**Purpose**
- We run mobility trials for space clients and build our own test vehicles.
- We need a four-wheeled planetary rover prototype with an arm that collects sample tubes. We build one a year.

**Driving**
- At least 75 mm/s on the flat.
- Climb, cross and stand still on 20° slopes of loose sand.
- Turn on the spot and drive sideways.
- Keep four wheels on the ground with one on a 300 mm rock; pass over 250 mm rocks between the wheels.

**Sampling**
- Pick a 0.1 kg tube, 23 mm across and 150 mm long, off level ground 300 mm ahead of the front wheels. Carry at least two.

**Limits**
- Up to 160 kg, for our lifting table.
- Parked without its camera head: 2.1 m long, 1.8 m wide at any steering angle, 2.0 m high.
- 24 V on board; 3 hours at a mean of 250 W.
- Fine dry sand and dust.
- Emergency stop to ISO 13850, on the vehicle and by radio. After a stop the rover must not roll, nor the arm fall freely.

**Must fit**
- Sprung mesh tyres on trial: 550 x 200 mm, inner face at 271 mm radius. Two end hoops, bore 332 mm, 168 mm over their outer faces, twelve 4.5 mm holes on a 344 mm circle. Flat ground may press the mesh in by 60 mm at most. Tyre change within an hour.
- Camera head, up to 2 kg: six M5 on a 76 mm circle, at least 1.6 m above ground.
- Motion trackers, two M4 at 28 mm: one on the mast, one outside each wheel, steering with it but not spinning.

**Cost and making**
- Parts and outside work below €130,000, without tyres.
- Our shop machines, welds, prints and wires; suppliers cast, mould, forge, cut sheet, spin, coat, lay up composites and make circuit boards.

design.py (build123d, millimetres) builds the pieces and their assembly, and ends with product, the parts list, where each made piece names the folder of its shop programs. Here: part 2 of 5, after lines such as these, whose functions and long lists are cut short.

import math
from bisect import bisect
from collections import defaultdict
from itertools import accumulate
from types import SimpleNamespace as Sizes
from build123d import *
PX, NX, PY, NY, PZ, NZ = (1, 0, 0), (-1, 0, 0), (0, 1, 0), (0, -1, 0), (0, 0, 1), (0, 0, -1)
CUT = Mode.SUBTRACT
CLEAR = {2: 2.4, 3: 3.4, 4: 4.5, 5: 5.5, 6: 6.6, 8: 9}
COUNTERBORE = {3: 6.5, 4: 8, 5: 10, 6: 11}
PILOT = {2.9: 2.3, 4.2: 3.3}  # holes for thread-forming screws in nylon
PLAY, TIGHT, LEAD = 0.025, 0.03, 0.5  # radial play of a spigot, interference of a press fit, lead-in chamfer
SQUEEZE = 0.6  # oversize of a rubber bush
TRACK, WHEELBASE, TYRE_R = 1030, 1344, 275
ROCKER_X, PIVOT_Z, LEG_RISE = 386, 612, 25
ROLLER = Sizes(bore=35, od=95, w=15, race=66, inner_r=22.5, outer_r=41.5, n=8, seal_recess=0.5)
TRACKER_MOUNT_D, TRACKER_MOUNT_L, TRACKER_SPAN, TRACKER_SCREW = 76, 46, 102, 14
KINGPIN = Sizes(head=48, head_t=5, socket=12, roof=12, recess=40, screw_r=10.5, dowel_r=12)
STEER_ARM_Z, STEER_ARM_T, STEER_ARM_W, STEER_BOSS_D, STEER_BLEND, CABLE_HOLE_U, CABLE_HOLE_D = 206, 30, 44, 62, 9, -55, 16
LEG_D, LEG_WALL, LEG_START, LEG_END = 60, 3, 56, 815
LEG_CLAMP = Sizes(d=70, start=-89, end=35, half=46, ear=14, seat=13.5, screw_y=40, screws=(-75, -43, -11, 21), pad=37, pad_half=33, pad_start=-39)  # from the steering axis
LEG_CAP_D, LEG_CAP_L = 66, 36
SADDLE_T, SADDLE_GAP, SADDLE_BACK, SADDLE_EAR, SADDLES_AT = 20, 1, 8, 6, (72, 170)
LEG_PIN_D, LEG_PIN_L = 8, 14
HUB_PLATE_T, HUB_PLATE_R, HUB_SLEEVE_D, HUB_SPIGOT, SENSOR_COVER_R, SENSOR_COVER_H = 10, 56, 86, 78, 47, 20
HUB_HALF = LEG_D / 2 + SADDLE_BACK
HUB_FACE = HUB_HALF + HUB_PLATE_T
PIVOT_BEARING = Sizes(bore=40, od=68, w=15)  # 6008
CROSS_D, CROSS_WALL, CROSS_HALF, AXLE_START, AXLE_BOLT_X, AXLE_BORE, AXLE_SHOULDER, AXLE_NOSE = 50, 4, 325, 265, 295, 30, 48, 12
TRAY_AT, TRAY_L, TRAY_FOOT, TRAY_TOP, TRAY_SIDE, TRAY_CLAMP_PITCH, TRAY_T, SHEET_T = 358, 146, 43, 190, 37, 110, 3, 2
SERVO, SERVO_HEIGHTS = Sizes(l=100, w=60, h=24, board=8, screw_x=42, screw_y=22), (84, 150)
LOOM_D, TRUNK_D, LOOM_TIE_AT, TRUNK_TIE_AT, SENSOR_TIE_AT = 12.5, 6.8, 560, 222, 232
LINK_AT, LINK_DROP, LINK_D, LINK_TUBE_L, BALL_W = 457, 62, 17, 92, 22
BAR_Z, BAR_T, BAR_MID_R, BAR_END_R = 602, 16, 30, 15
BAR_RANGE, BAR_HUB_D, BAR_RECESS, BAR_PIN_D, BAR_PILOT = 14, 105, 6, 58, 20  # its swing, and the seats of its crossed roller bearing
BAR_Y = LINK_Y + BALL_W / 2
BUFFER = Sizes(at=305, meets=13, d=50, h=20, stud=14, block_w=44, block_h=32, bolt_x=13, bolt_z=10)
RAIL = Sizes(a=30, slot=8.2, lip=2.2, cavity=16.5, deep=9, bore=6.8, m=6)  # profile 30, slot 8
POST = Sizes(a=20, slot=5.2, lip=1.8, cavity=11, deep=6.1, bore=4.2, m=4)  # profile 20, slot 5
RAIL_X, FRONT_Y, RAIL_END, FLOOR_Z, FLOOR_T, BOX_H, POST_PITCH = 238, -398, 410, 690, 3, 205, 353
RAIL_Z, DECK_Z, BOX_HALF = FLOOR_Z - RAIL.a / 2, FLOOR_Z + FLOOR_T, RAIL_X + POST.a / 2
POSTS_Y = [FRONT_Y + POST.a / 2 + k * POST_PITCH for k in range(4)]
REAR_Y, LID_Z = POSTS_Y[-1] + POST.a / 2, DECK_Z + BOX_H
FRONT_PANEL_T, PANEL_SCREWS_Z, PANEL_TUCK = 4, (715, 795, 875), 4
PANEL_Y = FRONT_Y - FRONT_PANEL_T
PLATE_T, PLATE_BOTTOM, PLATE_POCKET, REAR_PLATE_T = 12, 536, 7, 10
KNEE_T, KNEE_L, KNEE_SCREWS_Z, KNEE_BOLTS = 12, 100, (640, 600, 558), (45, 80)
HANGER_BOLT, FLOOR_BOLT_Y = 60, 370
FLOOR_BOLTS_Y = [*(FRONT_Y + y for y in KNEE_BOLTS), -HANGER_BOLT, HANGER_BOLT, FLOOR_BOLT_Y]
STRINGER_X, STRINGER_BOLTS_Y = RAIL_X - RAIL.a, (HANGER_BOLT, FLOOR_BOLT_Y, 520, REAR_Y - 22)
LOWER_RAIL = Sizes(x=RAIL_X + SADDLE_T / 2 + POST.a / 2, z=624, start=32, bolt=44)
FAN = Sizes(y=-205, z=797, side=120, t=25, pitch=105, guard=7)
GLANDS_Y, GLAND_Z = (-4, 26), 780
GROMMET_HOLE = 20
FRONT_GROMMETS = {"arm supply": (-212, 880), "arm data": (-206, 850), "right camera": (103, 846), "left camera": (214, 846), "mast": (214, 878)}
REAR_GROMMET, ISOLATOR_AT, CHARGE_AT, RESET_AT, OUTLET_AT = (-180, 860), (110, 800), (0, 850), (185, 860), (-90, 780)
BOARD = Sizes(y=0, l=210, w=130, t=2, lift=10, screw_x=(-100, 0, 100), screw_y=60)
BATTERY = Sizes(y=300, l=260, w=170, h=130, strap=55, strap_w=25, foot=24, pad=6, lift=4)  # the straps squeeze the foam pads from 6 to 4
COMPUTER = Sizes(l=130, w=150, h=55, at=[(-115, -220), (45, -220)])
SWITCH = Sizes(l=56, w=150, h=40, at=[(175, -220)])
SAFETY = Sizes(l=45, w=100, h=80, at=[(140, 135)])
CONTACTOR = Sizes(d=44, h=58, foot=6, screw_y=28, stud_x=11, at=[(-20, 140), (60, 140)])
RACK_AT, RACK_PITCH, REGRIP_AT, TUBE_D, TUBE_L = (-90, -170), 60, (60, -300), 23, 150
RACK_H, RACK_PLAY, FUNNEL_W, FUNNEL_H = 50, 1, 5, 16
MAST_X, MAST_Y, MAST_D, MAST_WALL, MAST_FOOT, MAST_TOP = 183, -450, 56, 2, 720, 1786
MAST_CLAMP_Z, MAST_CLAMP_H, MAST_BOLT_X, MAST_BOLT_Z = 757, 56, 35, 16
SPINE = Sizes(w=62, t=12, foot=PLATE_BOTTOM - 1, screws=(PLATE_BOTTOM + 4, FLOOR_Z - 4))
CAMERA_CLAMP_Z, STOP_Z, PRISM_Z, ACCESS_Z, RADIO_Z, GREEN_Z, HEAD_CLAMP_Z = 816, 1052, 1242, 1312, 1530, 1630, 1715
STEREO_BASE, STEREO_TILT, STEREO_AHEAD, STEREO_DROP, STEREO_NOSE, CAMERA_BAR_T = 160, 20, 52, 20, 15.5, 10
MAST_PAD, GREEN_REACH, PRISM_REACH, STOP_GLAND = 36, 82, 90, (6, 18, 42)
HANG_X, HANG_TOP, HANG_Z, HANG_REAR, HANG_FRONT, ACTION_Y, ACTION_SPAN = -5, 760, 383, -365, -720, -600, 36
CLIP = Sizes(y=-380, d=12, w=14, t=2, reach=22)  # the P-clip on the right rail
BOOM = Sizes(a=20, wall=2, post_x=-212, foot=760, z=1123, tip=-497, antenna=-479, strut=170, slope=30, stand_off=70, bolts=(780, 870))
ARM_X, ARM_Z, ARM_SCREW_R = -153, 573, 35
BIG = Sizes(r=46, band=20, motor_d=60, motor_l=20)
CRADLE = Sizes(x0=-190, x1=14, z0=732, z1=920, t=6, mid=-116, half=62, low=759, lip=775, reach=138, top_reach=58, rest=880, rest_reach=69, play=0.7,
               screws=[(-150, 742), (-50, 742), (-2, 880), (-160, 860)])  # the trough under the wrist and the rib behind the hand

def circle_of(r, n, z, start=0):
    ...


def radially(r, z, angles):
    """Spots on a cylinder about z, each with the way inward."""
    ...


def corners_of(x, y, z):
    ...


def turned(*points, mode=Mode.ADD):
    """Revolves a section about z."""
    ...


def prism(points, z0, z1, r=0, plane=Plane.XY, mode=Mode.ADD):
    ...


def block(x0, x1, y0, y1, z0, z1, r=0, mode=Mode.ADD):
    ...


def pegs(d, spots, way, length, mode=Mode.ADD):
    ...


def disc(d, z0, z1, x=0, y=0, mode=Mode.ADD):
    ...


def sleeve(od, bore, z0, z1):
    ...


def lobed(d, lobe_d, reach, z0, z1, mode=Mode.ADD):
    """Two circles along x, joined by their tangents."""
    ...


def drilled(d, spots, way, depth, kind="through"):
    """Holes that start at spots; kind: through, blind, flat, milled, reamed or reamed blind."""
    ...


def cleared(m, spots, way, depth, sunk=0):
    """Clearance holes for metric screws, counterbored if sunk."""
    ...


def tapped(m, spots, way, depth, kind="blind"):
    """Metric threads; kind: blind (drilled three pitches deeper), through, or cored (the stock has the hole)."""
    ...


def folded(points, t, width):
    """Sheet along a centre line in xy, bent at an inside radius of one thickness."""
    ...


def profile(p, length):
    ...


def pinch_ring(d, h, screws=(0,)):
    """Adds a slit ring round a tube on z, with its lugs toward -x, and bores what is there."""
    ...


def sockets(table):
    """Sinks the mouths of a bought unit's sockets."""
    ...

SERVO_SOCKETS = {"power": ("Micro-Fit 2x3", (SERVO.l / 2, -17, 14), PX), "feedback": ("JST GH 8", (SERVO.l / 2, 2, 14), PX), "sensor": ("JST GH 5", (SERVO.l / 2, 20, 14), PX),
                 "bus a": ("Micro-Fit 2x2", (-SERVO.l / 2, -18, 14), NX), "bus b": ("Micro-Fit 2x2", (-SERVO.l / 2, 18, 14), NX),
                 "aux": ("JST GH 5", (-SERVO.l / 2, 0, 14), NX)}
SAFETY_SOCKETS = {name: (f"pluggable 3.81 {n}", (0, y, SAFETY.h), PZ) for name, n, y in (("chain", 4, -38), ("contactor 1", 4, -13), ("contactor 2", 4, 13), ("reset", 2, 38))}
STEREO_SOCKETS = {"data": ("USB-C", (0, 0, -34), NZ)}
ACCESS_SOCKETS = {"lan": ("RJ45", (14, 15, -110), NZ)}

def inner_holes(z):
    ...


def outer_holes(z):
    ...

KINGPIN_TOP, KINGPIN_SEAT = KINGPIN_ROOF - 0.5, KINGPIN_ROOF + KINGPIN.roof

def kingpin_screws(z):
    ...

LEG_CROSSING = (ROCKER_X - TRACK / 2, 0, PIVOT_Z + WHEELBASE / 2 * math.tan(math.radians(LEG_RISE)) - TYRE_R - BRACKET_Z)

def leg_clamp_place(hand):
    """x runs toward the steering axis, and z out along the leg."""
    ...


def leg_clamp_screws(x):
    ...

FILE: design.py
def leg_clamp_half(pad=0):
    """Half of the flanged clamp round a leg on z; a pad on its back reaches so far along x."""
    c = LEG_CLAMP
    with BuildPart() as half:
        for start, reach in [(c.start, 0)] + [(c.pad_start, pad)] * bool(pad):
            with BuildSketch(Plane.XY.offset(start)) as sketch:
                Rectangle(2 * reach, 2 * c.pad_half) if reach else Circle(c.d / 2)
                Rectangle(2 * c.ear, 2 * c.half)
                split(bisect_by=Plane.YZ.offset(SADDLE_GAP))
                fillet([v for v in sketch.vertices() if abs(v.X - c.ear) < 0.01 and abs(v.Y) < c.screw_y], STEER_BLEND)
                Circle(LEG_D / 2, mode=CUT)
            extrude(amount=c.end - start, dir=PZ)
    return half.part


def make_leg_clamp_cap():
    c = LEG_CLAMP
    with BuildPart() as cap:
        add(leg_clamp_half())
        cleared(5, leg_clamp_screws(c.ear + 1), NX, c.ear + 1 - SADDLE_GAP, sunk=c.ear + 1 - c.seat)
    return cap.part


def steering_arm(hand):
    """One piece with half of the leg's clamp, so that the machine places the steering axis; a pin sets it on the leg."""
    top, half, clamp = STEER_ARM_Z + STEER_ARM_T, STEER_ARM_W / 2, leg_clamp_place(hand)
    root = LEG_CROSSING[0] + LEG_CLAMP.pad
    with BuildPart() as arm:
        add(clamp * leg_clamp_half(LEG_CLAMP.pad))
        block(root, 0, -half, half, STEER_ARM_Z, top)
        disc(STEER_BOSS_D, STEER_ARM_Z, top)
        fillet(arm.edges().filter_by(Axis.Z).filter_by_position(Axis.X, root - 1, -1), STEER_BLEND)
        drilled(ROLLER.bore, [(0, 0, STEER_ARM_Z)], PZ, KINGPIN.socket, "milled")
        drilled(KINGPIN.recess, [(0, 0, top)], NZ, top - KINGPIN_SEAT, "milled")
        cleared(8, kingpin_screws(KINGPIN_SEAT), NZ, KINGPIN.roof)
        drilled(6.1, [(-KINGPIN.dowel_r, 0, KINGPIN_SEAT)], NZ, KINGPIN.roof)
        drilled(CABLE_HOLE_D, [(CABLE_HOLE_U, half, top - STEER_ARM_T / 2)], NY, STEER_ARM_W)
        tapped(5, [point(clamp, *p) for p in leg_clamp_screws(SADDLE_GAP)], PX, LEG_CLAMP.ear + 1, "through")
        drilled(LEG_PIN_D - TIGHT, [point(clamp, LEG_D / 2 - 1, 0, 0)], PX, LEG_PIN_L - LEG_WALL + 1, "reamed blind")
    return arm.part


def make_steering_arm_a():
    return steering_arm(1)


def make_steering_arm_b():
    return steering_arm(-1)


def make_cable_bush():
    with BuildPart() as bush:
        sleeve(CABLE_HOLE_D + SQUEEZE, LOOM_D, -8, 8)
    return bush.part


# ---------------------------------------------------------------- rockers

def make_leg_tube():
    with BuildPart() as tube:
        sleeve(LEG_D, LEG_D - 2 * LEG_WALL, LEG_START, LEG_END)
        drilled(LEG_PIN_D + 0.1, [(0, LEG_D / 2, WHEELBASE / 2 / math.cos(math.radians(LEG_RISE)))], NY, LEG_D)
        drilled(LEG_PIN_D + 0.2, [(0, LEG_D / 2, s) for s in SADDLES_AT], NY, LEG_D)
    return tube.part


def make_leg_cap():
    with BuildPart() as cap:
        turned((0, -LEG_CAP_L), (LEG_CAP_D / 2, -LEG_CAP_L, LEAD), (LEG_CAP_D / 2, 4, 1), (0, 4))
        drilled(LEG_D + 0.3, [(0, 0, -LEG_CAP_L)], PZ, LEG_CAP_L, "milled")
        drilled(4, circle_of(20, 4, 4, 45), NZ, 2, "blind")
    return cap.part


def saddle_bolts(d, x):
    return [(x, s * (d / 2 + SADDLE_EAR), 0) for s in (-1, 1)]


def saddle(d, pinned=False):
    """Half of a split clamp round a tube on z."""
    back, half = d / 2 + SADDLE_BACK, d / 2 + 2 * SADDLE_EAR + 1
    with BuildPart() as clamp:
        block(SADDLE_GAP, back, -half, half, -SADDLE_T / 2, SADDLE_T / 2, 1)
        disc(d, -SADDLE_T, SADDLE_T, mode=CUT)
        cleared(6, saddle_bolts(d, back), NX, back - SADDLE_GAP)
        if pinned:
            drilled(LEG_PIN_D - TIGHT, [(back, 0, 0)], NX, SADDLE_BACK + 1, "reamed")
    return clamp.part


def make_leg_saddle():
    # Its pin enters the tube, and keeps the steering axis upright
    return saddle(LEG_D, pinned=True)


def make_hanger_cap():
    return saddle(CROSS_D)


def make_link_saddle():
    half, low = LEG_D / 2 + 2 * SADDLE_EAR + 1, -LINK_DROP - 12
    with BuildPart() as clamp:
        prism([(SADDLE_GAP, half), (SADDLE_GAP, -half), (BALL_W / 2, -half), (BALL_W / 2, low), (24, low), (24, -half - 8), (HUB_HALF, -half), (HUB_HALF, half)], -SADDLE_T / 2, SADDLE_T / 2, 3.5)
        disc(LEG_D, -SADDLE_T, SADDLE_T, mode=CUT)
        cleared(6, saddle_bolts(LEG_D, HUB_HALF), NX, HUB_HALF - SADDLE_GAP)
        drilled(8.2, [(24, -LINK_DROP, 0)], NX, 24 - BALL_W / 2)
    return clamp.part


def along_leg(hand, s, n):
    """A place in the rocker's side view, s along the leg and n above it."""
    c, rise = math.cos(math.radians(LEG_RISE)), math.sin(math.radians(LEG_RISE))
    return (hand * (s * c - n * rise), s * rise + n * c)


HUB_BOLTS = [along_leg(hand, s, n * (LEG_D / 2 + SADDLE_EAR)) for hand in (-1, 1) for s in SADDLES_AT for n in (-1, 1)]


def make_hub_plate():
    end, half = SADDLES_AT[1] + 12, 45
    with BuildPart() as plate:
        for hand in (-1, 1):
            prism([along_leg(hand, s, n) for s, n in ((0, -half), (end, -half), (end, half), (0, half))], 0, HUB_PLATE_T, 10)
        disc(2 * HUB_PLATE_R, 0, HUB_PLATE_T)
        fillet([e for e in plate.edges().filter_by(Axis.Z) if abs(math.hypot(e.center().X, e.center().Y) - HUB_PLATE_R) < 0.01], 9)
        for hand in (-1, 1):
            for s0, s1 in ((60, 114), (120, end - 8)):
                prism([along_leg(hand, s, n) for s, n in ((s0, -27), (s1, -27), (s1, 27), (s0, 27))], 3, HUB_PLATE_T, 9, mode=CUT)
        disc(HUB_SPIGOT, 0, HUB_PLATE_T, mode=CUT)
        cleared(6, [(*p, HUB_PLATE_T) for p in HUB_BOLTS], NZ, HUB_PLATE_T)
        tapped(4, circle_of(SENSOR_COVER_R, 3, HUB_PLATE_T, 30), NZ, HUB_PLATE_T, "through")
    return plate.part


def make_bearing_sleeve():
    spigot, seat, r = HUB_SPIGOT / 2 - PLAY, HUB_FACE - PIVOT_BEARING.w, (PIVOT_BEARING.od - TIGHT) / 2
    half = [(r - 3, seat), (r, seat), (r, HUB_FACE - 0.5, LEAD), (spigot, HUB_FACE - 0.5, LEAD), (spigot, HUB_HALF - 0.1), (HUB_SLEEVE_D / 2, HUB_HALF - 0.1)]
    with BuildPart() as tube:
        turned(*half, *[(p[0], -p[1], *p[2:]) for p in half[::-1]])
    return tube.part


def make_bearing_spacer():
    # As long as the sleeve between its shoulders, so that the nut's force goes through the inner rings and not the balls
    half, bore = HUB_FACE - PIVOT_BEARING.w, PIVOT_BEARING.bore / 2 + 0.1
    with BuildPart() as tube:
        turned((bore, -half, 0.3), (AXLE_SHOULDER / 2, -half, 0.3), (AXLE_SHOULDER / 2, half, 0.3), (bore, half, 0.3))
    return tube.part


def bearing_ring(b, outer):
    mid = (b.bore + b.od) / 4
    with BuildPart() as ring:
        if outer:
            turned((mid + 0.03, 0), (b.od / 2, 0, 0.3), (b.od / 2, b.w, 0.3), (mid + 0.03, b.w))
        else:
            turned((b.bore / 2, 0, 0.3), (mid, 0), (mid, b.w), (b.bore / 2, b.w, 0.3))
    return ring.part


def make_rocker_axle():
    """z = 0 is the middle of the hub; the nose has a thread M40 x 1.5"""
    start, collar, plug, r = AXLE_START - ROCKER_X, CROSS_HALF - ROCKER_X, CROSS_D / 2 - CROSS_WALL - 0.1, PIVOT_BEARING.bore / 2
    with BuildPart() as axle:
        turned((AXLE_BORE / 2, start), (plug, start, 1), (plug, collar), (AXLE_SHOULDER / 2, collar), (AXLE_SHOULDER / 2, -HUB_FACE, LEAD), (r, -HUB_FACE),
               (r, HUB_FACE + AXLE_NOSE, 1), (AXLE_BORE / 2, HUB_FACE + AXLE_NOSE))
        cleared(6, [(plug, 0, AXLE_BOLT_X - ROCKER_X)], NX, 2 * plug)
    return axle.part


def make_axle_lock_nut():
    with BuildPart() as nut:
        turned((20, 0), (25, 0), (29, 2.5), (29, 9), (20, 9))
        with PolarLocations(29, 4):
            Box(5, 6, 20, mode=CUT)
        for spot, inward in radially(29, 5.5, (45,)):  # the set screw that presses its locking insert into the thread
            pegs(5, [spot], inward, 1, CUT)
            pegs(2.5, [spot], inward, 3, CUT)
    return nut.part


MAGNET_SEAT = 3.5  # the magnet's face is 1.5 from the sensor


def make_magnet_plug():
    r = AXLE_BORE / 2 - 0.2
    with BuildPart() as plug:
        turned((0, -10), (r, -10, 1), (r, 0), (18, 0), (18, 3), (5, 3), (5, MAGNET_SEAT + 3), (3.2, MAGNET_SEAT + 3), (3.2, MAGNET_SEAT), (0, MAGNET_SEAT))
    return plug.part


def make_magnet():
    with BuildPart() as magnet:
        disc(6, 0, 3)
    return magnet.part


def sensor_screws(z):
    return [(s * 23, 0, z) for s in (-1, 1)]


def make_pivot_cover():
    top = SENSOR_COVER_H
    with BuildPart() as cover:
        turned((35, 0), (SENSOR_COVER_R + 6, 0), (SENSOR_COVER_R + 6, 3), (38, 3), (38, top, 3), (6, top), (6, top - 4), (35, top - 4, 2))
        cleared(4, circle_of(SENSOR_COVER_R, 3, 0, 30), PZ, 3)
        pegs(7, sensor_screws(top), NZ, 7)
        drilled(PILOT[2.9], sensor_screws(top), NZ, 7)
    return cover.part


def make_rocker_encoder():
    with BuildPart() as sensor:
        block(-28, 28, -8, 8, 0, 3, 7)
        disc(30, 0, 12)
        cleared(3, sensor_screws(0), PZ, 3)
    return sensor.part


def make_cross_tube():
    with BuildPart() as tube:
        sleeve(CROSS_D, CROSS_D - 2 * CROSS_WALL, -CROSS_HALF, CROSS_HALF)
        cleared(6, [(CROSS_D / 2, 0, s * AXLE_BOLT_X) for s in (-1, 1)], NX, CROSS_D)
    return tube.part


HANGER_H = RAIL_Z - RAIL.a / 2 - PIVOT_Z


def make_hanger():
    wide, narrow = HANGER_BOLT + 10, LOWER_RAIL.bolt + 6
    with BuildPart() as hanger:
        prism([(SADDLE_GAP, -narrow), (HANGER_H - 22, -wide), (HANGER_H, -wide), (HANGER_H, wide), (HANGER_H - 22, wide), (SADDLE_GAP, narrow)], -SADDLE_T / 2, SADDLE_T / 2, 2)
        disc(CROSS_D, -SADDLE_T, SADDLE_T, mode=CUT)
        tapped(6, saddle_bolts(CROSS_D, SADDLE_GAP), PX, 13)
        tapped(6, [(HANGER_H, s * HANGER_BOLT, 0) for s in (-1, 1)], NX, 14)
        tapped(5, [(LOWER_RAIL.z - PIVOT_Z, -LOWER_RAIL.bolt, SADDLE_T / 2)], NZ, SADDLE_T, "through")
    return hanger.part


TRAY_SCREWS_X = (-24, 4)


def make_tray_clamp():
    with BuildPart() as clamp:
        block(-30, 30, 12, TRAY_FOOT, -7, 7, 2)
        pinch_ring(LEG_D, 14)
        drilled(PILOT[4.2], [(x, TRAY_FOOT, 0) for x in TRAY_SCREWS_X], NY, 11.5, "blind")
    return clamp.part


def servo_holes(x):
    return [(x, n + k * SERVO.screw_y, j * SERVO.screw_x) for n in SERVO_HEIGHTS for k in (-1, 1) for j in (-1, 1)]


def make_drive_tray():
    foot, side = TRAY_FOOT + TRAY_T / 2, TRAY_SIDE - TRAY_T / 2
    with BuildPart() as tray:
        folded([(-32, foot), (side, foot), (side, TRAY_TOP), (8, TRAY_TOP)], TRAY_T, TRAY_L)
        cleared(4, [(x, TRAY_FOOT, s * TRAY_CLAMP_PITCH / 2) for x in TRAY_SCREWS_X for s in (-1, 1)], PY, TRAY_T)
        cleared(3, servo_holes(TRAY_SIDE), NX, TRAY_T)
    return tray.part


def make_servo_drive():
    with BuildPart() as drive:
        block(-SERVO.l / 2, SERVO.l / 2, -SERVO.w / 2 + 2, SERVO.w / 2 - 2, SERVO.board, SERVO.h, 2)
        with Locations((0, 0, SERVO.h)), GridLocations(8, 0, 9, 1):
            Box(4, SERVO.w, 8, mode=CUT)
        sockets(SERVO_SOCKETS)
    return drive.part


def make_servo_drive_board():
    posts = corners_of(SERVO.screw_x, SERVO.screw_y, 0)
    with BuildPart() as board:
        block(-SERVO.l / 2, SERVO.l / 2, -SERVO.w / 2 - 2, SERVO.w / 2 + 2, 4, SERVO.board)
        pegs(7, posts, PZ, 4)
        tapped(3, posts, PZ, SERVO.board, "through")
    return board.part


# ---------------------------------------------------------------- differential

def bar_edge(x):
    return BAR_MID_R + (BAR_END_R - BAR_MID_R) * x / ROCKER_X


def make_differential_bar():
    with BuildPart() as bar:
        for s in (-1, 1):
            lobed(2 * BAR_MID_R, 2 * BAR_END_R, s * ROCKER_X, 0, BAR_T)
        disc(BAR_HUB_D, 0, BAR_T)
        fillet([e for e in bar.edges().filter_by(Axis.Z) if abs(e.center().X) < BAR_HUB_D / 2 and abs(e.center().Y) > BAR_END_R], 20)
        for s in (-1, 1):
            for x0, x1 in ((60, 152), (160, 258), (266, 360)):
                prism([(s * x0, 5 - bar_edge(x0)), (s * x1, 5 - bar_edge(x1)), (s * x1, bar_edge(x1) - 5), (s * x0, bar_edge(x0) - 5)], 4, BAR_T, 7, mode=CUT)
            prism([(s * 212, -11), (s * 252, -7.5), (s * 252, 7.5), (s * 212, 11)], 0, BAR_T, 7, mode=CUT)
        disc(ROLLER.od, BAR_T - BAR_RECESS, BAR_T, mode=CUT)
        disc(ROLLER.race + 4, 0, BAR_T, mode=CUT)
        tapped(8, [(s * ROCKER_X, 0, BAR_T) for s in (-1, 1)], NZ, BAR_T, "through")
        tapped(4, outer_holes(BAR_T - BAR_RECESS), NZ, BAR_T - BAR_RECESS, "through")
    return bar.part


PIN_REACH = round(BAR_Y + BAR_RECESS - ROLLER.w - RAIL_END - REAR_PLATE_T, 2)


def make_bar_pin():
    r, pilot, spigot = BAR_PIN_D / 2, BAR_PILOT / 2 - PLAY, ROLLER.bore / 2 - 0.01
    with BuildPart() as pin:
        turned((0, -8), (pilot, -8, LEAD), (pilot, 0), (r, 0, LEAD), (r, PIN_REACH, LEAD), (spigot, PIN_REACH), (spigot, PIN_REACH + 8, LEAD), (0, PIN_REACH + 8))
        cleared(4, inner_holes(PIN_REACH), NZ, PIN_REACH)
    return pin.part


BUFFER_REACH = BAR_Y + BAR_T / 2 - RAIL_END - REAR_PLATE_T


def buffer_place(side):
    """On the rear plate's back, level with a buffer's seat; z stands square to the bar's edge as it meets the buffer."""
    taper = math.degrees(math.asin((BAR_MID_R - BAR_END_R) / ROCKER_X))
    swung = Pos(0, RAIL_END + REAR_PLATE_T, BAR_Z) * Rot(0, -side * BUFFER.meets, 0)
    return swung * Pos(side * BUFFER.at, 0, bar_edge(BUFFER.at)) * Rot(0, side * taper, 0) * Pos(0, 0, BUFFER.h)


def buffer_bolts():
    return [point(buffer_place(side), s * BUFFER.bolt_x, -REAR_PLATE_T, BUFFER.bolt_z) for side in (-1, 1) for s in (-1, 1)]


def make_buffer_bracket():
    """x runs back from the rear plate, y is up"""
    b, tip = BUFFER, math.ceil(BUFFER_REACH + BUFFER.d / 2)
    with BuildPart() as bracket:
        prism([(0, 0), (tip, 0), (tip, b.block_h / 2), (tip / 2, b.block_h), (0, b.block_h)], -b.block_w / 2, b.block_w / 2, 1)
        tapped(8, [(0, b.bolt_z, s * b.bolt_x) for s in (-1, 1)], PX, 18)
        tapped(10, [(BUFFER_REACH, 0, 0)], PY, b.stud + 3)
    return bracket.part


def make_link_tube():
    half = LINK_TUBE_L / 2
    with BuildPart() as link:
        turned((0, -half), (LINK_D / 2, -half, 1), (LINK_D / 2, half, 1), (0, half))
        for s in (-1, 1):
            tapped(10, [(0, 0, s * half)], (0, 0, -s), 24)
    return link.part


def make_rod_end():
    """The ball's bore runs along z and the stud along x."""
    with BuildPart() as eye:
        disc(28, -5.25, 5.25)
        pegs(10, [(11, 0, 0)], PX, 37)
        Sphere(9.55, mode=CUT)
    return eye.part


def make_rod_end_ball():
    with BuildPart() as ball:
        Sphere(9.5)
        disc(11, -BALL_W / 2, BALL_W / 2)
        disc(8.05, -BALL_W, BALL_W, mode=CUT)
    return ball.part


def make_rubber_buffer():
    with BuildPart() as buffer:
        turned((0, -BUFFER.h), (BUFFER.d / 2, -BUFFER.h, 1), (BUFFER.d / 2, 0), (5, 0), (5, BUFFER.stud), (0, BUFFER.stud))
    return buffer.part


# ---------------------------------------------------------------- body

def make_rail():
    """z runs from the front end to the rear, and x is up."""
    length, top = RAIL_END - FRONT_Y, RAIL.a / 2
    with BuildPart() as rail:
        profile(RAIL, length)
        tapped(8, [(0, 0, 0)], PZ, 22, "cored")
        tapped(8, [(0, 0, length)], NZ, 22, "cored")
        cleared(6, [(top, 0, y - FRONT_Y) for y in FLOOR_BOLTS_Y], NX, RAIL.a)
        drilled(11, [(top, 0, y - FRONT_Y) for y in POSTS_Y[:3]], NX, 3, "blind")  # room for the posts' screws
    return rail.part


def make_stringer():
    """z runs rearward, and x is up. Two lie on the floor and carry its tail beyond the rails, which end at the differential"""
    with BuildPart() as stringer:
        profile(RAIL, STRINGER_BOLTS_Y[-1] - STRINGER_BOLTS_Y[0] + RAIL.a)
        cleared(6, [(RAIL.a / 2, 0, y - STRINGER_BOLTS_Y[0] + RAIL.a / 2) for y in STRINGER_BOLTS_Y], NX, RAIL.a)
    return stringer.part


def make_lower_rail():
    """z runs rearward, and x is across the rover. It ties a hanger to the rear plate."""
    length = RAIL_END - LOWER_RAIL.start
    with BuildPart() as rail:
        profile(POST, length)
        tapped(5, [(0, 0, length)], NZ, 15, "cored")
        cleared(5, [(POST.a / 2, 0, LOWER_RAIL.bolt - LOWER_RAIL.start)], NX, POST.a)
    return rail.part


def make_post():
    with BuildPart() as post:
        profile(POST, BOX_H)
        tapped(5, [(0, 0, 0)], PZ, 13, "cored")
        tapped(5, [(0, 0, BOX_H)], NZ, 13, "cored")
    return post.part


def slot_nut(p):
    """z = 0 is the profile's face, and the slot runs along x."""
    wide, neck, low = p.cavity / 2 - 1.2, p.slot / 2 - 0.15, p.deep - 1.2
    half = [(neck, -0.6), (neck, -p.lip), (wide, -p.lip), (wide, -p.lip - 1.5), (neck + 0.4, -low)]
    with BuildPart() as nut:
        prism(half + [(-y, z) for y, z in half[::-1]], -p.a / 4, p.a / 4, plane=Plane.YZ)
        tapped(p.m, [(0, 0, 0)], NZ, p.deep, "through")
    return nut.part


HANG_BOLTS_Z = (556, 668)
# From the arm's axis; between them, ribs fan out to the screws of the right rail and knee
RIBBED_POCKETS = [[(-69, 109), (-25, 109), (-25, 52)], [(-73, 106), (-33, 53), (-43, 42), (-73, 70)], [(-73, 63), (-43, 35), (-48, 26), (-73, 30)], [(-73, 25), (-56, 22), (-56, -29), (-73, -29)]]
SPINE_SCREWS = [(MAST_X + s * 22, z) for s in (-1, 0, 1) for z in SPINE.screws]


def arm_holes(z):
    return [(ARM_X + x, ARM_Z + y, z) for x, y, _ in circle_of(ARM_SCREW_R, 4, 0, 45)]


def make_front_plate():
    """Seen from the front, y up."""
    half, top, floor = RAIL_X + RAIL.a / 2, FLOOR_Z, PLATE_T - PLATE_POCKET
    with BuildPart() as plate:
        block(-half, half, PLATE_BOTTOM, top, 0, PLATE_T, 3)
        disc(2 * BIG.r + 12, 0, PLATE_T, ARM_X, ARM_Z)
        fillet(plate.edges().filter_by(Axis.Z).filter_by_position(Axis.X, ARM_X - BIG.r, ARM_X + BIG.r), 9)
        block(HANG_X + 22, half - 30, PLATE_BOTTOM + 8, top - 8, floor, PLATE_T, 9, CUT)
        block(ARM_X + 58, HANG_X - 22, PLATE_BOTTOM + 8, top - 8, floor, PLATE_T, 9, CUT)
        block(ARM_X - 20, ARM_X + 52, ARM_Z + 58, top - 8, floor, PLATE_T, 9, CUT)
        for pocket in RIBBED_POCKETS:
            prism([(ARM_X + x, ARM_Z + y) for x, y in pocket], floor, PLATE_T, 3.3, mode=CUT)
        disc(46, 0, PLATE_T, ARM_X, ARM_Z, CUT)
        cleared(8, [(s * RAIL_X, RAIL_Z, PLATE_T) for s in (-1, 1)], NZ, PLATE_T)
        cleared(6, [(s * RAIL_X, z, PLATE_T) for s in (-1, 1) for z in KNEE_SCREWS_Z] + [(HANG_X, z, PLATE_T) for z in HANG_BOLTS_Z] + arm_holes(PLATE_T), NZ, PLATE_T)
        tapped(4, [(*p, 0) for p in SPINE_SCREWS], PZ, 7.2)
    return plate.part


def make_knee():
    """x runs back from the front plate, y is up"""
    top = RAIL_Z - RAIL.a / 2
    with BuildPart() as knee:
        prism([(0, top), (0, PLATE_BOTTOM + 8), (24, PLATE_BOTTOM + 8), (KNEE_L, top - 24), (KNEE_L, top)], -KNEE_T / 2, KNEE_T / 2, 2)
        tapped(6, [(0, z, 0) for z in KNEE_SCREWS_Z], PX, 15)
        tapped(6, [(x, top, 0) for x in KNEE_BOLTS], NY, 14)
    return knee.part


def make_rear_plate():
    # Its wings reach out past the body, and carry the buffers.
    root, tip, top = BOX_HALF + 8, BOX_HALF + 68, FLOOR_Z + 56
    half = [(root, FLOOR_Z), (root, top), (tip, top), (tip, BAR_Z + 36), (LOWER_RAIL.x + 16, LOWER_RAIL.z - 12), (30, BAR_Z - 36)]
    with BuildPart() as plate:
        prism(half + [(-x, z) for x, z in half[::-1]], 0, REAR_PLATE_T, 6.5)
        disc(BAR_PILOT, 0, REAR_PLATE_T, 0, BAR_Z, CUT)
        cleared(4, [(x, BAR_Z + y, z) for x, y, z in inner_holes(REAR_PLATE_T)], NZ, REAR_PLATE_T)
        cleared(8, [(s * RAIL_X, RAIL_Z, REAR_PLATE_T) for s in (-1, 1)] + [(x, z, REAR_PLATE_T) for x, _, z in buffer_bolts()], NZ, REAR_PLATE_T)
        cleared(5, [(s * LOWER_RAIL.x, LOWER_RAIL.z, REAR_PLATE_T) for s in (-1, 1)], NZ, REAR_PLATE_T)
    return plate.part


POST_SPOTS = [(s * RAIL_X, y) for s in (-1, 1) for y in POSTS_Y]
BOARD_SPOTS = [(x, BOARD.y + s * BOARD.screw_y) for x in BOARD.screw_x for s in (-1, 1)]
STRAP_X = BATTERY.l / 2 + BATTERY.foot - 8
STRAP_SPOTS = [(x, BATTERY.y + y) for x, y, _ in corners_of(STRAP_X, BATTERY.strap, 0)]


def case_feet(c):
    return corners_of(c.l / 2 - 10, c.w / 2 - 10, 0)


CONTACTOR_FEET = [(0, s * CONTACTOR.screw_y, 0) for s in (-1, 1)]
CASE_SPOTS = [(x + u, y + v) for c in (COMPUTER, SWITCH, SAFETY, CONTACTOR) for x, y in c.at for u, v, _ in (CONTACTOR_FEET if c is CONTACTOR else case_feet(c))]


def make_floor():
    with BuildPart() as floor:
        block(-BOX_HALF, BOX_HALF, FRONT_Y, REAR_Y, 0, FLOOR_T, 2)
        block(MAST_X - SPINE.w / 2 - 1, MAST_X + SPINE.w / 2 + 1, FRONT_Y - 5, FRONT_Y + SPINE.t + 1, 0, FLOOR_T, 1, CUT)
        cleared(6, [(s * x, y, 0) for s in (-1, 1) for x, row in ((RAIL_X, FLOOR_BOLTS_Y), (STRINGER_X, STRINGER_BOLTS_Y)) for y in row], PZ, FLOOR_T)
        for m, spots in ((5, POST_SPOTS + STRAP_SPOTS), (4, CASE_SPOTS), (3, BOARD_SPOTS)):
            cleared(m, [(*p, 0) for p in spots], PZ, FLOOR_T)
    return floor.part


PANEL_HALF = (POST_PITCH - POST.a) / 2 + PANEL_TUCK

BAYS_Y = [y + POST_PITCH / 2 for y in POSTS_Y[:3]]


def side_sheet(*bays):
    """A panel between two posts, notched over the floor's bolts in the bays that it serves. Soft putty closes the notches."""
    block(-PANEL_HALF, PANEL_HALF, 0, BOX_H - 0.3, -SHEET_T / 2, SHEET_T / 2, 1)
    for x in [y - BAYS_Y[bay] for bay in bays for y in FLOOR_BOLTS_Y if abs(y - BAYS_Y[bay]) < PANEL_HALF]:
        block(x - 6, x + 6, -5, 7, -SHEET_T, SHEET_T, 1, CUT)


def make_side_panel():
    with BuildPart() as panel:
        side_sheet(0, 2)
    return panel.part


def make_fan_panel():
    x, y = FAN.y - BAYS_Y[0], FAN.z - DECK_Z
    with BuildPart() as panel:
        side_sheet(0)
        disc(FAN.side - 6, -SHEET_T, SHEET_T, x, y, CUT)
        cleared(4, [(x + u, y + v, z) for u, v, z in corners_of(FAN.pitch / 2, FAN.pitch / 2, -SHEET_T / 2)], PZ, SHEET_T)
    return panel.part


def make_gland_panel():
    with BuildPart() as panel:
        side_sheet(1)
        drilled(16.3, [(y - BAYS_Y[1], GLAND_Z - DECK_Z, -SHEET_T / 2) for y in GLANDS_Y], PZ, SHEET_T)  # for glands M16 x 1.5
    return panel.part


def make_panel_gasket():
    with BuildPart() as gasket:
        block(-POST.slot / 2, POST.slot / 2, -PANEL_TUCK - 2, 0, 0, BOX_H - 0.3)
        block(-4.5, 4.5, 0, 2, 0, BOX_H - 0.3)
        block((SQUEEZE - SHEET_T) / 2, (SHEET_T - SQUEEZE) / 2, -PANEL_TUCK, 2, 0, BOX_H, mode=CUT)
    return gasket.part


END_SCREWS = [(s * RAIL_X, z) for s in (-1, 1) for z in PANEL_SCREWS_Z]
FOOT_SCREWS = [(MAST_X + x, MAST_CLAMP_Z + z) for x, z, _ in corners_of(22, MAST_BOLT_Z, 0)]
CAMERA_CLAMP_SCREWS = [(MAST_X + s * 20, CAMERA_CLAMP_Z) for s in (-1, 1)]


def make_front_panel():
    with BuildPart() as panel:
        block(-BOX_HALF, BOX_HALF, FLOOR_Z + 0.5, LID_Z, 0, FRONT_PANEL_T, 2)
        cleared(4, [(*p, 0) for p in END_SCREWS + CRADLE.screws + CAMERA_CLAMP_SCREWS], PZ, FRONT_PANEL_T)
        cleared(6, [(*p, 0) for p in FOOT_SCREWS], PZ, FRONT_PANEL_T)
        drilled(GROMMET_HOLE, [(*p, 0) for p in FRONT_GROMMETS.values()], PZ, FRONT_PANEL_T)
    return panel.part


def make_rear_panel():
    with BuildPart() as panel:
        block(-BOX_HALF, BOX_HALF, FLOOR_Z + 0.5, LID_Z, 0, FRONT_PANEL_T, 2)
        disc(FAN.side - 6, 0, FRONT_PANEL_T, *OUTLET_AT, CUT)  # air outlet, behind a filter
        cleared(4, [(OUTLET_AT[0] + x, OUTLET_AT[1] + y, 0) for x, y, _ in corners_of(FAN.pitch / 2, FAN.pitch / 2, 0)], PZ, FRONT_PANEL_T)
        cleared(4, [(*p, 0) for p in END_SCREWS], PZ, FRONT_PANEL_T)
        cleared(6, [(BOOM.post_x, z, 0) for z in BOOM.bolts], PZ, FRONT_PANEL_T)
        drilled(GROMMET_HOLE, [(*REAR_GROMMET, 0)], PZ, FRONT_PANEL_T)
        drilled(22.3, [(*p, 0) for p in (ISOLATOR_AT, CHARGE_AT, RESET_AT)], PZ, FRONT_PANEL_T)
    return panel.part


REGRIP_VEE = 52
LID_FITTING_SCREWS = [(x + s * reach, y) for (x, y), reach in ((RACK_AT, RACK_PITCH / 2), (REGRIP_AT, REGRIP_VEE)) for s in (-1, 1)]
LID_Y = (FRONT_Y + REAR_Y) / 2


def make_lid():
    """y is up and z runs forward."""
    side = BOX_HALF + 3.5
    with BuildPart() as lid:
        folded([(-side, -12), (-side, SHEET_T / 2), (side, SHEET_T / 2), (side, -12)], SHEET_T, REAR_Y - FRONT_Y + 2 * FRONT_PANEL_T)
        cleared(5, [(x, 0, LID_Y - y) for x, y in POST_SPOTS], PY, SHEET_T)
        cleared(4, [(x, 0, LID_Y - y) for x, y in LID_FITTING_SCREWS], PY, SHEET_T)
    return lid.part


def make_tube_rack():
    # Three sample tubes stand in it, with room for the open gripper between them. Funnels of 17 degrees catch a tube that comes 6 mm aside
    r = TUBE_D / 2 + RACK_PLAY
    with BuildPart() as rack:
        block(-RACK_PITCH - 24, RACK_PITCH + 24, -24, 24, 0, 14, 6)
        for x in (-RACK_PITCH, 0, RACK_PITCH):
            disc(2 * (r + FUNNEL_W + 2), 14, RACK_H, x)
            disc(2 * r, 3, RACK_H, x, mode=CUT)
            with Locations((x, 0, RACK_H - FUNNEL_H / 2)):
                Cone(r, r + FUNNEL_W, FUNNEL_H, mode=CUT)
        drilled(PILOT[4.2], [(s * RACK_PITCH / 2, 0, 0) for s in (-1, 1)], PZ, 12, "blind")
    return rack.part


def make_regrip_bracket():
    # A tube lies in its two vees while the gripper takes a new hold; on a slope the end walls keep it there
    wall = TUBE_L / 2 + 4
    with BuildPart() as bracket:
        block(-wall - 8, wall + 8, -20, 20, 0, 5, 2)
        for s in (-1, 1):
            prism([(-18, 5), (18, 5), (18, 40), (15, 40), (0, 25), (-15, 40), (-18, 40)], s * REGRIP_VEE - 5, s * REGRIP_VEE + 5, plane=Plane.YZ)
            prism([(s * x, z) for x, z in ((wall, 5), (wall + 8, 5), (wall + 8, 40 + FUNNEL_H), (wall + FUNNEL_W, 40 + FUNNEL_H), (wall, 40))], -18, 18, plane=Plane.XZ)
        drilled(PILOT[4.2], [(s * REGRIP_VEE, 0, 0) for s in (-1, 1)], PZ, 12, "blind")
    return bracket.part


def make_fan():
    h = FAN.side / 2
    with BuildPart() as fan:
        block(-h, h, -h, h, 0, FAN.t, 6)
        disc(FAN.side - 5, 0, FAN.t, mode=CUT)
        disc(42, 2, FAN.t)
        with Locations((0, 0, FAN.t - 1.5)), PolarLocations(39, 4, 45):
            Box(42, 5, 3)
        with Locations((0, 0, 11)), PolarLocations(36, 7):
            Box(38, 22, 1.2, rotation=(40, 0, 0))
        cleared(4, corners_of(FAN.pitch / 2, FAN.pitch / 2, 0), PZ, FAN.t)
    return fan.part


def make_fan_guard():
    h = FAN.side / 2 + 2
    with BuildPart() as guard:
        block(-h, h, -h, h, 0, FAN.guard, 7)
        disc(FAN.side - 8, 0, FAN.guard, mode=CUT)
        for z0, z1 in ((0, 1), (FAN.guard - 3, FAN.guard)):  # a grille on each side of the filter mat
            for d in range(16, 100, 20):
                sleeve(d, d - 5, z0, z1)
            with Locations((0, 0, (z0 + z1) / 2)), PolarLocations(32, 4, 45):
                Box(52, 4, z1 - z0)
        cleared(4, corners_of(FAN.pitch / 2, FAN.pitch / 2, 0), PZ, FAN.guard)
    return guard.part


def make_filter_mat():
    with BuildPart() as mat:
        disc(FAN.side - 9, 1, FAN.guard - 3)
    return mat.part


def hexagon(flats, z0, z1, mode=Mode.ADD):
    prism([p[:2] for p in circle_of(flats / math.sqrt(3), 6, 0)], z0, z1, mode=mode)


def make_cable_gland():
    with BuildPart() as gland:
        turned((0, -9), (8, -9), (8, 0), (9.5, 0), (9.5, 22, 3), (0, 22))
        hexagon(20, 0, 5)
        disc(TRUNK_D, -9, 22, mode=CUT)  # as tightened
    return gland.part


def make_cable_clip():
    """z = 0 is the face that it is screwed to, and the cables run along y."""
    middle = (CLIP.reach, -CLIP.w / 2, CLIP.d / 2 + CLIP.t)
    with BuildPart() as clip:
        block(-8, CLIP.reach, -CLIP.w / 2, CLIP.w / 2, 0, 2 * CLIP.t)
        pegs(CLIP.d + 2 * CLIP.t - 0.2, [middle], PY, CLIP.w)
        pegs(CLIP.d, [middle], PY, CLIP.w, CUT)
        cleared(6, [(0, 0, 0)], PZ, 2 * CLIP.t)
    return clip.part


def cable_tie(tube, bundle):
    """Drawn tight round a tube on z and a bundle that lies toward x."""
    with BuildPart() as band:
        lobed(tube + 2.4, bundle + 2.4, (tube + bundle) / 2, -2.4, 2.4)
        block(-tube / 2 - 5, -tube / 2, -3.5, 3.5, -4, 4, 1)
        lobed(tube, bundle, (tube + bundle) / 2, -5, 5, CUT)
    return band.part


def make_grommet():
    # Plugs pass its bore; once the cables lie, soft putty fills it round them
    r, t = GROMMET_HOLE / 2, FRONT_PANEL_T
    with BuildPart() as grommet:
        turned((r - 2, -2, 1), (r + 2.5, -2, 1), (r + 2.5, 0), (r, 0), (r, t), (r + 2.5, t), (r + 2.5, t + 2, 1), (r - 2, t + 2, 1))
    return grommet.part


# ---------------------------------------------------------------- inside the body

BATTERY_POSTS = [(s * 95, 0, BATTERY.h + 4) for s in (1, -1)]
ISOLATOR_POSTS = [(s * 14, 0, -40) for s in (1, -1)]
CONTACTOR_POSTS = [(s * CONTACTOR.stud_x, 0, CONTACTOR.h + 4) for s in (-1, 1)]
FUSE_STUD, LUG_T = (0, 25, 14), 1  # the fuse's stud, and a ring terminal under its nut


def make_battery():
    b = BATTERY
    with BuildPart() as battery:
        prism([(-b.l / 2, 0), (b.l / 2, 0), (b.l / 2, b.h), (-b.l / 2, b.h)], -b.w / 2, b.w / 2, 4, Plane.XZ)
        block(-b.l / 2 + 8, b.l / 2 - 8, b.strap_w / 2 + 0.3 - b.strap, b.strap - b.strap_w / 2 - 0.3, b.h, b.h + 2, 4)
        pegs(16, BATTERY_POSTS, NZ, 3)
        pegs(6, BATTERY_POSTS, PZ, 12)
    return battery.part


def make_battery_pad():
    with BuildPart() as pad:
        block(5 - BATTERY.l / 2, BATTERY.l / 2 - 5, -BATTERY.strap_w / 2, BATTERY.strap_w / 2, 0, BATTERY.pad)
    return pad.part


def make_terminal_fuse():
    """Its tab lies under the nut of the battery's plus post."""
    x, y, z = FUSE_STUD
    with BuildPart() as fuse:
        block(-9, 9, -9, y, 0, LUG_T, 3)
        block(x - 10, x + 10, y - 10, y + 10, 0, z, 2)
        pegs(6, [FUSE_STUD], PZ, 10)
        cleared(6, [(0, 0, 0)], PZ, LUG_T)
    return fuse.part


def make_battery_strap():
    x, low, top = BATTERY.l / 2 + SHEET_T / 2 + 0.3, SHEET_T / 2, BATTERY.lift + BATTERY.h + SHEET_T / 2
    with BuildPart() as strap:
        folded([(-x - BATTERY.foot, low), (-x, low), (-x, top), (x, top), (x, low), (x + BATTERY.foot, low)], SHEET_T, BATTERY.strap_w)
        cleared(5, [(s * STRAP_X, 0, 0) for s in (-1, 1)], PY, SHEET_T)
    return strap.part


def finned_case(c, table):
    with BuildPart() as case:
        block(-c.l / 2, c.l / 2, -c.w / 2, c.w / 2, 0, c.h, 4)
        with Locations(*[(s * c.l / 2, 0, z) for s in (-1, 1) for z in range(14, c.h - 4, 7)]):
            Box(8, c.w, 3.5, mode=CUT)
        sockets(table)
        tapped(4, case_feet(c), PZ, 9)
    return case.part


def make_power_board():
    with BuildPart() as board:
        block(-BOARD.l / 2, BOARD.l / 2, -BOARD.w / 2, BOARD.w / 2, 0, BOARD.t)
        drilled(3.2, [(x, y - BOARD.y, 0) for x, y in BOARD_SPOTS], PZ, BOARD.t)
    return board.part


def make_isolator():
    with BuildPart() as switch:
        block(-25, 25, -22, 22, -40, 0, 6)
        disc(22, 0, 14)
        block(-4, 4, -9, 9, 14, 38, 2)
        pegs(6, ISOLATOR_POSTS, NZ, 12)
    return switch.part


def make_charging_socket():
    with BuildPart() as socket:
        turned((0, -22), (14, -22, 2), (14, 0), (11, 0), (11, 14), (8, 14), (8, 2), (0, 2))
    return socket.part


def make_socket_cap():
    with BuildPart() as cap:
        turned((11, 8), (13, 8), (13, 17, 1), (0, 17), (0, 14), (11, 14))
    return cap.part


def make_reset_button():
    with BuildPart() as button:
        block(-15, 15, -20, 20, -40, 0, 3)
        disc(22, 0, 12)
        disc(17, 12, 14)
    return button.part


def make_safety_relay():
    with BuildPart() as relay:
        block(-SAFETY.l / 2, SAFETY.l / 2, -SAFETY.w / 2, SAFETY.w / 2, 0, SAFETY.h, 2)
        sockets(SAFETY_SOCKETS)
        tapped(4, case_feet(SAFETY), PZ, 9)
    return relay.part


def make_contactor():
    c = CONTACTOR
    with BuildPart() as contactor:
        disc(c.d, 0, c.h)
        block(-8, 8, -c.screw_y - 6, c.screw_y + 6, 0, c.foot, 5)
        pegs(13, CONTACTOR_POSTS, NZ, 4)
        pegs(6, CONTACTOR_POSTS, PZ, 10)
        tapped(4, CONTACTOR_FEET, PZ, c.foot, "through")
    return contactor.part


# ---------------------------------------------------------------- mast

def flange_screws(r, top):
    return radially(r, top - 9, (90, 210, 330))


def make_mast():
    with BuildPart() as mast:
        sleeve(MAST_D, MAST_D - 2 * MAST_WALL, 0, MAST_TOP - MAST_FOOT)
        for spot, way in flange_screws(MAST_D / 2, MAST_TOP - MAST_FOOT):
            cleared(4, [spot], way, MAST_WALL + 1)
    return mast.part


MAST_STANDOFF = PANEL_Y - MAST_Y


def mast_bolts(y):
    return [(x, y, z) for x, z, _ in corners_of(MAST_BOLT_X, MAST_BOLT_Z, 0)]


def make_mast_spine():
    """Seen from the front, y up. Behind the panel it ties the mast's foot to the front plate"""
    with BuildPart() as spine:
        block(MAST_X - SPINE.w / 2, MAST_X + SPINE.w / 2, SPINE.foot, MAST_CLAMP_Z + MAST_CLAMP_H / 2, 0, SPINE.t, 3)
        cleared(6, [(*p, SPINE.t) for p in FOOT_SCREWS], NZ, SPINE.t)
        cleared(4, [(*p, SPINE.t) for p in SPINE_SCREWS], NZ, SPINE.t)
    return spine.part


def make_mast_foot():
    half, h = MAST_BOLT_X + 7, MAST_CLAMP_H / 2
    with BuildPart() as foot:
        prism([(-half, SADDLE_GAP), (half, SADDLE_GAP), (half, 20), (31, MAST_STANDOFF), (-31, MAST_STANDOFF), (-half, 20)], -h, h, 2)
        disc(MAST_D, -h, h, mode=CUT)
        tapped(5, mast_bolts(SADDLE_GAP), PY, 11)
        tapped(6, [(x - MAST_X, MAST_STANDOFF, z - MAST_CLAMP_Z) for x, z in FOOT_SCREWS], NY, 11)
    return foot.part


def make_mast_foot_cap():
    half, h = MAST_BOLT_X + 7, MAST_CLAMP_H / 2
    with BuildPart() as cap:
        disc(MAST_D + 12, -h, h)
        block(-half, half, -20, 0, -h, h)
        fillet(cap.edges().filter_by(Axis.Z).filter_by_position(Axis.Y, -21, -19).filter_by_position(Axis.X, -30, 30), 6.5)
        block(-half, half, -SADDLE_GAP, half, -h, h, mode=CUT)
        disc(MAST_D, -h, h, mode=CUT)
        cleared(5, mast_bolts(-SADDLE_GAP), NY, 20 - SADDLE_GAP)
    return cap.part


def make_mast_plug():
    r = MAST_D / 2 - MAST_WALL - 0.1
    with BuildPart() as plug:
        turned((0, -10), (MAST_D / 2, -10, 2), (MAST_D / 2, 0), (r, 0), (r, 14, 1), (r - 3, 14), (r - 3, -6), (0, -6))
    return plug.part


def make_mast_flange():
    # The seat of the pan and tilt head, which isn't fitted for the tyre trials.
    with BuildPart() as flange:
        lobed(92, 30, 52, 0, 6)
        disc(MAST_D - 2 * MAST_WALL - 0.2, -18, 0)
        disc(40, -18, 6, mode=CUT)
        cleared(5, circle_of(38, 6, 6, 30), NZ, 6)
        for spot, way in flange_screws(MAST_D / 2 - MAST_WALL, 0):
            tapped(4, [spot], way, 7, "through")
    return flange.part


CAMERA_BAR_PLACE = Pos(0, -STEREO_AHEAD, -STEREO_DROP) * Rot(STEREO_TILT, 0, 0)


def make_camera_clamp():
    with BuildPart() as clamp:
        block(-28, 28, 10, MAST_STANDOFF, -11, 11)
        edge = [(CAMERA_BAR_PLACE * Pos(0, y, 0)).position for y in (-12, 22)]
        prism([(edge[0].Y, edge[0].Z), (edge[1].Y, edge[1].Z), (-20, -11), (-20, 11), (-36, 11), (edge[0].Y - 4, -8)], -18, 18, plane=Plane.YZ)
        pinch_ring(MAST_D, 22)
        drilled(PILOT[4.2], [(x - MAST_X, MAST_STANDOFF, 0) for x, _ in CAMERA_CLAMP_SCREWS], NY, 17, "blind")
        with Locations(CAMERA_BAR_PLACE):
            drilled(PILOT[4.2], [(s * 10, 0, -1) for s in (-1, 1)], PZ, 12, "blind")
    return clamp.part


STEREO_SCREWS = [(s * STEREO_BASE / 2 + k * 10, 0, -CAMERA_BAR_T) for s in (-1, 1) for k in (-1, 1)]


def make_camera_bar():
    with BuildPart() as bar:
        block(-STEREO_BASE / 2 - 18, STEREO_BASE / 2 + 18, -15, 15, -CAMERA_BAR_T, 0)
        cleared(3, STEREO_SCREWS, PZ, CAMERA_BAR_T)
        cleared(4, [(s * 10, 0, -CAMERA_BAR_T) for s in (-1, 1)], PZ, CAMERA_BAR_T)
    return bar.part


def make_stereo_camera():
    """It looks along z from its C-mount face."""
    with BuildPart() as camera:
        block(-14.5, 14.5, -14.5, 14.5, -34, 0, 2)
        disc(25.4, -6, 0, mode=CUT)
        tapped(3, [(s * 10, -14.5, -STEREO_NOSE) for s in (-1, 1)], PY, 7)
        sockets(STEREO_SOCKETS)
    return camera.part


def make_lens():
    with BuildPart() as lens:
        turned((0, -4), (12.7, -4), (12.7, 0), (17, 0), (17, 10), (20, 10), (20, 22), (18.5, 22), (18.5, 27), (20, 27), (20, 42), (19, 42), (19, 52), (28, 58), (28, 72), (25, 72), (22, 66), (0, 69))
        for r, z, long in ((20, 16, 12), (28, 65, 14)):  # flutes of the focus ring and the hood
            with Locations((0, 0, z)), PolarLocations(r, 18):
                Box(1.6, r / 8, long, mode=CUT)
    return lens.part


def padded_ring():
    """A mast ring with a pad, whose ears take a unit's screws."""
    block(-16, 16, 20, MAST_PAD, -8, 8)
    block(-16, 16, MAST_PAD - 4, MAST_PAD, -24, 24)
    pinch_ring(MAST_D, 16)
    cleared(4, pad_screws(MAST_PAD - 4), PY, 4)


def pad_screws(y):
    return [(0, y, s * 17) for s in (-1, 1)]


def make_mast_clip():
    with BuildPart() as clip:
        padded_ring()
    return clip.part


def make_stop_clip():
    """With an eyed arm beside the button."""
    with BuildPart() as clip:
        block(20, 43, 6, 20, -8, 8)
        prism([(6, -8), (120, -8), (120, 18), (50, 18), (30, 8), (6, 8)], 31, 43, 3, Plane.YZ)
        prism([(76, 0), (110, 0), (110, 10), (76, 10)], 31, 43, 3, Plane.YZ, CUT)
        padded_ring()
    return clip.part


def make_stop_box():
    with BuildPart() as box:
        prism([(-25, -36), (25, -36), (25, 30), (-25, 30)], -36, 0, 6, Plane.XZ)
        tapped(4, pad_screws(0), PY, 8)
        pegs(16, [(0, 36, 0)], NY, 20, CUT)
        pegs(19, [(*STOP_GLAND[:2], 30)], PZ, 4)
        pegs(15, [STOP_GLAND], NZ, STOP_GLAND[2] - 30)
    return box.part


def make_emergency_stop_button():
    with BuildPart() as button:
        turned((0, -20), (8, -20), (8, 0), (12, 0), (12, 9), (16, 9), (16, 22, 4), (0, 23))
    return button.part


def make_prism_bracket():
    with BuildPart() as bracket:
        prism([(-24, -18), (-40, -18), (-PRISM_REACH, 14), (-PRISM_REACH, 26), (-56, 26), (-24, 18)], -14, 14, plane=Plane.YZ)
        disc(44, 14, 26, 0, -PRISM_REACH)
        pinch_ring(MAST_D, 36)
        cleared(6, [(0, -PRISM_REACH, 26)], NZ, 12)
        drilled(19, [(0, -PRISM_REACH, 14)], NZ, 12)
    return bracket.part


def make_survey_prism():
    with BuildPart() as target:
        turned((0, 0), (18, 0), (18, 14, 2), (7, 16), (7, 26), (11, 30), (11, 56), (5, 60), (5, 76, 2), (0, 76))
        tapped(6, [(0, 0, 0)], PZ, 10)
    return target.part


def make_access_point():
    with BuildPart() as unit:
        block(-32, 32, 0, 30, -110, 95, 12)
        pegs(14, [(0, 15, 95)], PZ, 16)
        pegs(13, [(4, 11, 103)], (-1, 1, 0), 125)
        tapped(4, pad_screws(0), PY, 8)
        sockets(ACCESS_SOCKETS)
    return unit.part


def make_radio():
    with BuildPart() as radio:
        disc(44, -90, 95, 0, 23)
        fillet(radio.edges().filter_by(GeomType.CIRCLE), 5)
        block(-10, 10, 0, 10, -26, 26)
        drilled(5, [(s * 9, 23, -90) for s in (-1, 1)], PZ, 4, "blind")
        tapped(4, pad_screws(0), PY, 8)
    return radio.part


def make_mast_tracker_mount():
    with BuildPart() as mount:
        block(-30, 34, -34, 34, -36, 36, 8)
        block(-22, 22, -GREEN_REACH, -30, -6, 6)
        block(-22, 22, -GREEN_REACH, 4 - GREEN_REACH, -24, 24)
        pinch_ring(MAST_D, 72, (-22, 22))
        cleared(4, [(0, -GREEN_REACH, s * TRACKER_SCREW) for s in (-1, 1)], PY, 4)
        drilled(9, [(0, -35, s * TRACKER_SCREW) for s in (-1, 1)], PY, 70)  # for the driver
    return mount.part


def make_head_clamp():
    with BuildPart() as clamp:
        block(-30, 35, -35, 35, -34, 34, 8)
        block(-18, 18, -41, -30, -26, 26, 3)
        pinch_ring(MAST_D, 68, (-22, 22))
    return clamp.part


# ---------------------------------------------------------------- camera frame and antenna boom

HANG_FOOT = HANG_Z + RAIL.a / 2


def make_hanging_post():
    with BuildPart() as post:
        profile(RAIL, HANG_TOP - HANG_FOOT)
    return post.part


def make_hanging_beam():
    with BuildPart() as beam:
        profile(RAIL, HANG_REAR - HANG_FRONT)
    return beam.part


ANGLE_HOLE, ANGLE_T = 19, 4


def make_angle_bracket():
    with BuildPart() as bracket:
        prism([(0, 0), (30, 0), (30, ANGLE_T), (ANGLE_T, 30), (0, 30)], -14, 14, plane=Plane.YZ)
        block(-11, 11, ANGLE_T, 30, ANGLE_T, 30, mode=CUT)
        cleared(6, [(0, ANGLE_HOLE, 0)], PZ, ANGLE_T)
        cleared(6, [(0, 0, ANGLE_HOLE)], PY, ANGLE_T)
    return bracket.part


ACTION_SCREWS = [(s * ACTION_SPAN, 0, 4) for s in (-1, 1)]
ACTION_PLATE_SCREWS = [(0, s * 16, 4) for s in (-1, 1)]


def make_camera_plate():
    with BuildPart() as plate:
        block(-70, 70, -30, 30, 0, 4, 3)
        cleared(6, ACTION_SCREWS + ACTION_PLATE_SCREWS, NZ, 4)
    return plate.part


def make_action_camera():
    """It hangs from its mount and looks along x."""
    with BuildPart() as camera:
        prism([(-36, -86), (36, -86), (36, -32), (-36, -32)], -14, 14, 8, Plane.YZ)
        fillet(camera.edges().filter_by(Plane.YZ), 3)
        prism([(-34, -84), (-2, -84), (-2, -52), (-34, -52)], 10, 22, 6, Plane.YZ)
        block(-8, 8, -9, 9, -33, -10, 2)
        disc(30, -12, 0)
        pegs(14, [(0, -9, -22)], NY, 22)
        tapped(6, [(0, 0, 0)], NZ, 10)
    return camera.part


def box_tube(z0, z1):
    h = BOOM.a / 2
    block(-h, h, -h, h, z0, z1)
    block(BOOM.wall - h, h - BOOM.wall, BOOM.wall - h, h - BOOM.wall, z0, z1, mode=CUT)


def make_boom_spacer():
    # It keeps the boom behind the rear leg's swing
    with BuildPart() as spacer:
        sleeve(18, 8, 0, BOOM.stand_off)
    return spacer.part


def make_boom_post():
    with BuildPart() as post:
        box_tube(0, BOOM.z - BOOM.a / 2 - BOOM.foot)
        cleared(6, [(0, -BOOM.a / 2, z - BOOM.foot) for z in BOOM.bolts], PY, BOOM.wall)
        drilled(COUNTERBORE[6], [(0, BOOM.a / 2, z - BOOM.foot) for z in BOOM.bolts], NY, BOOM.wall)  # the heads pass this wall
    return post.part


def make_boom():
    """z runs outward from the post, and x is up."""
    with BuildPart() as boom:
        box_tube(-BOOM.a / 2 - 5, BOOM.post_x - BOOM.tip)
        cleared(5, [(BOOM.a / 2, 0, BOOM.post_x - BOOM.antenna)], NX, BOOM.wall)
        drilled(COUNTERBORE[5], [(-BOOM.a / 2, 0, BOOM.post_x - BOOM.antenna)], PX, BOOM.wall)  # the head passes this wall
    return boom.part


STRUT_L = BOOM.strut / math.cos(math.radians(BOOM.slope))


def make_boom_strut():
    """Mitred to the post at z = 0 and to the boom at its other end."""
    with BuildPart() as strut:
        box_tube(-BOOM.a, STRUT_L + 2 * BOOM.a)
        split(bisect_by=Plane.XY.rotated((0, -BOOM.slope, 0)), keep=Keep.TOP)
        split(bisect_by=Plane(Pos(0, 0, STRUT_L) * Rot(0, 90 - BOOM.slope, 0)), keep=Keep.BOTTOM)
        drilled(3, [(-BOOM.a / 2, 0, 30)], PX, BOOM.wall)  # vent
    return strut.part


def make_ground_plane():
    with BuildPart() as plate:
        sleeve(108, CLEAR[5], 0, SHEET_T)
    return plate.part


def make_satellite_antenna():
    with BuildPart() as antenna:
        turned((0, 0), (19, 0), (18, 52, 4), (0, 52))
        tapped(5, [(0, 0, 0)], PZ, 10)
    return antenna.part


# ---------------------------------------------------------------- arm

# A link's outline round a pitch joint, as fractions of its reach sideways and of its radius
KNUCKLE = [(0, 1, 1), (0.3, 1, 1), (0.7, 0.9, 1), (0.96, 0.45, 0.99), (1, -0.18, 0.96), (0.99, -0.72, 0.93)]
THROAT = 6


def knuckle(r, reach, side, x, z, up):
    """Sections (inner point, outer point, half width) that fan from a joint's face round into the link."""
    root, rows = r + THROAT, []
    for out, high, wide in [*KNUCKLE, (0.96, -root / r, 0.9)]:
        tip = Vector(out * reach, high * r + root)
        heel = tip.normalized() * THROAT
        rows.append((*[(x + side * p.X, z + up * (p.Y - root)) for p in (heel, tip)], wide * r))
    return rows


def across(rows):
    return [((inner, z), (outer, z), half) for z, inner, outer, half in rows]


def faired(rows, count=26):
    """The sections, rounded off and at even steps: a loft through uneven ones bulges."""
    mix = lambda a, b, t: [u + (v - u) * t for u, v in zip(a, b)]
    rows = [(*inner, *outer, half) for inner, outer, half in rows]
    for _ in range(4):
        rows = [rows[0], *(mix(a, b, t) for a, b in zip(rows, rows[1:]) for t in (0.25, 0.75)), rows[-1]]
    run = [0, *accumulate(math.dist(a, b) for a, b in zip(rows, rows[1:]))]
    count = max(count, round(run[-1] / 14))
    spots = [(bisect(run, s := run[-1] * k / count) - 1, s) for k in range(count)]
    return [mix(rows[i], rows[i + 1], (s - run[i]) / (run[i + 1] - run[i])) for i, s in spots] + [rows[-1]]
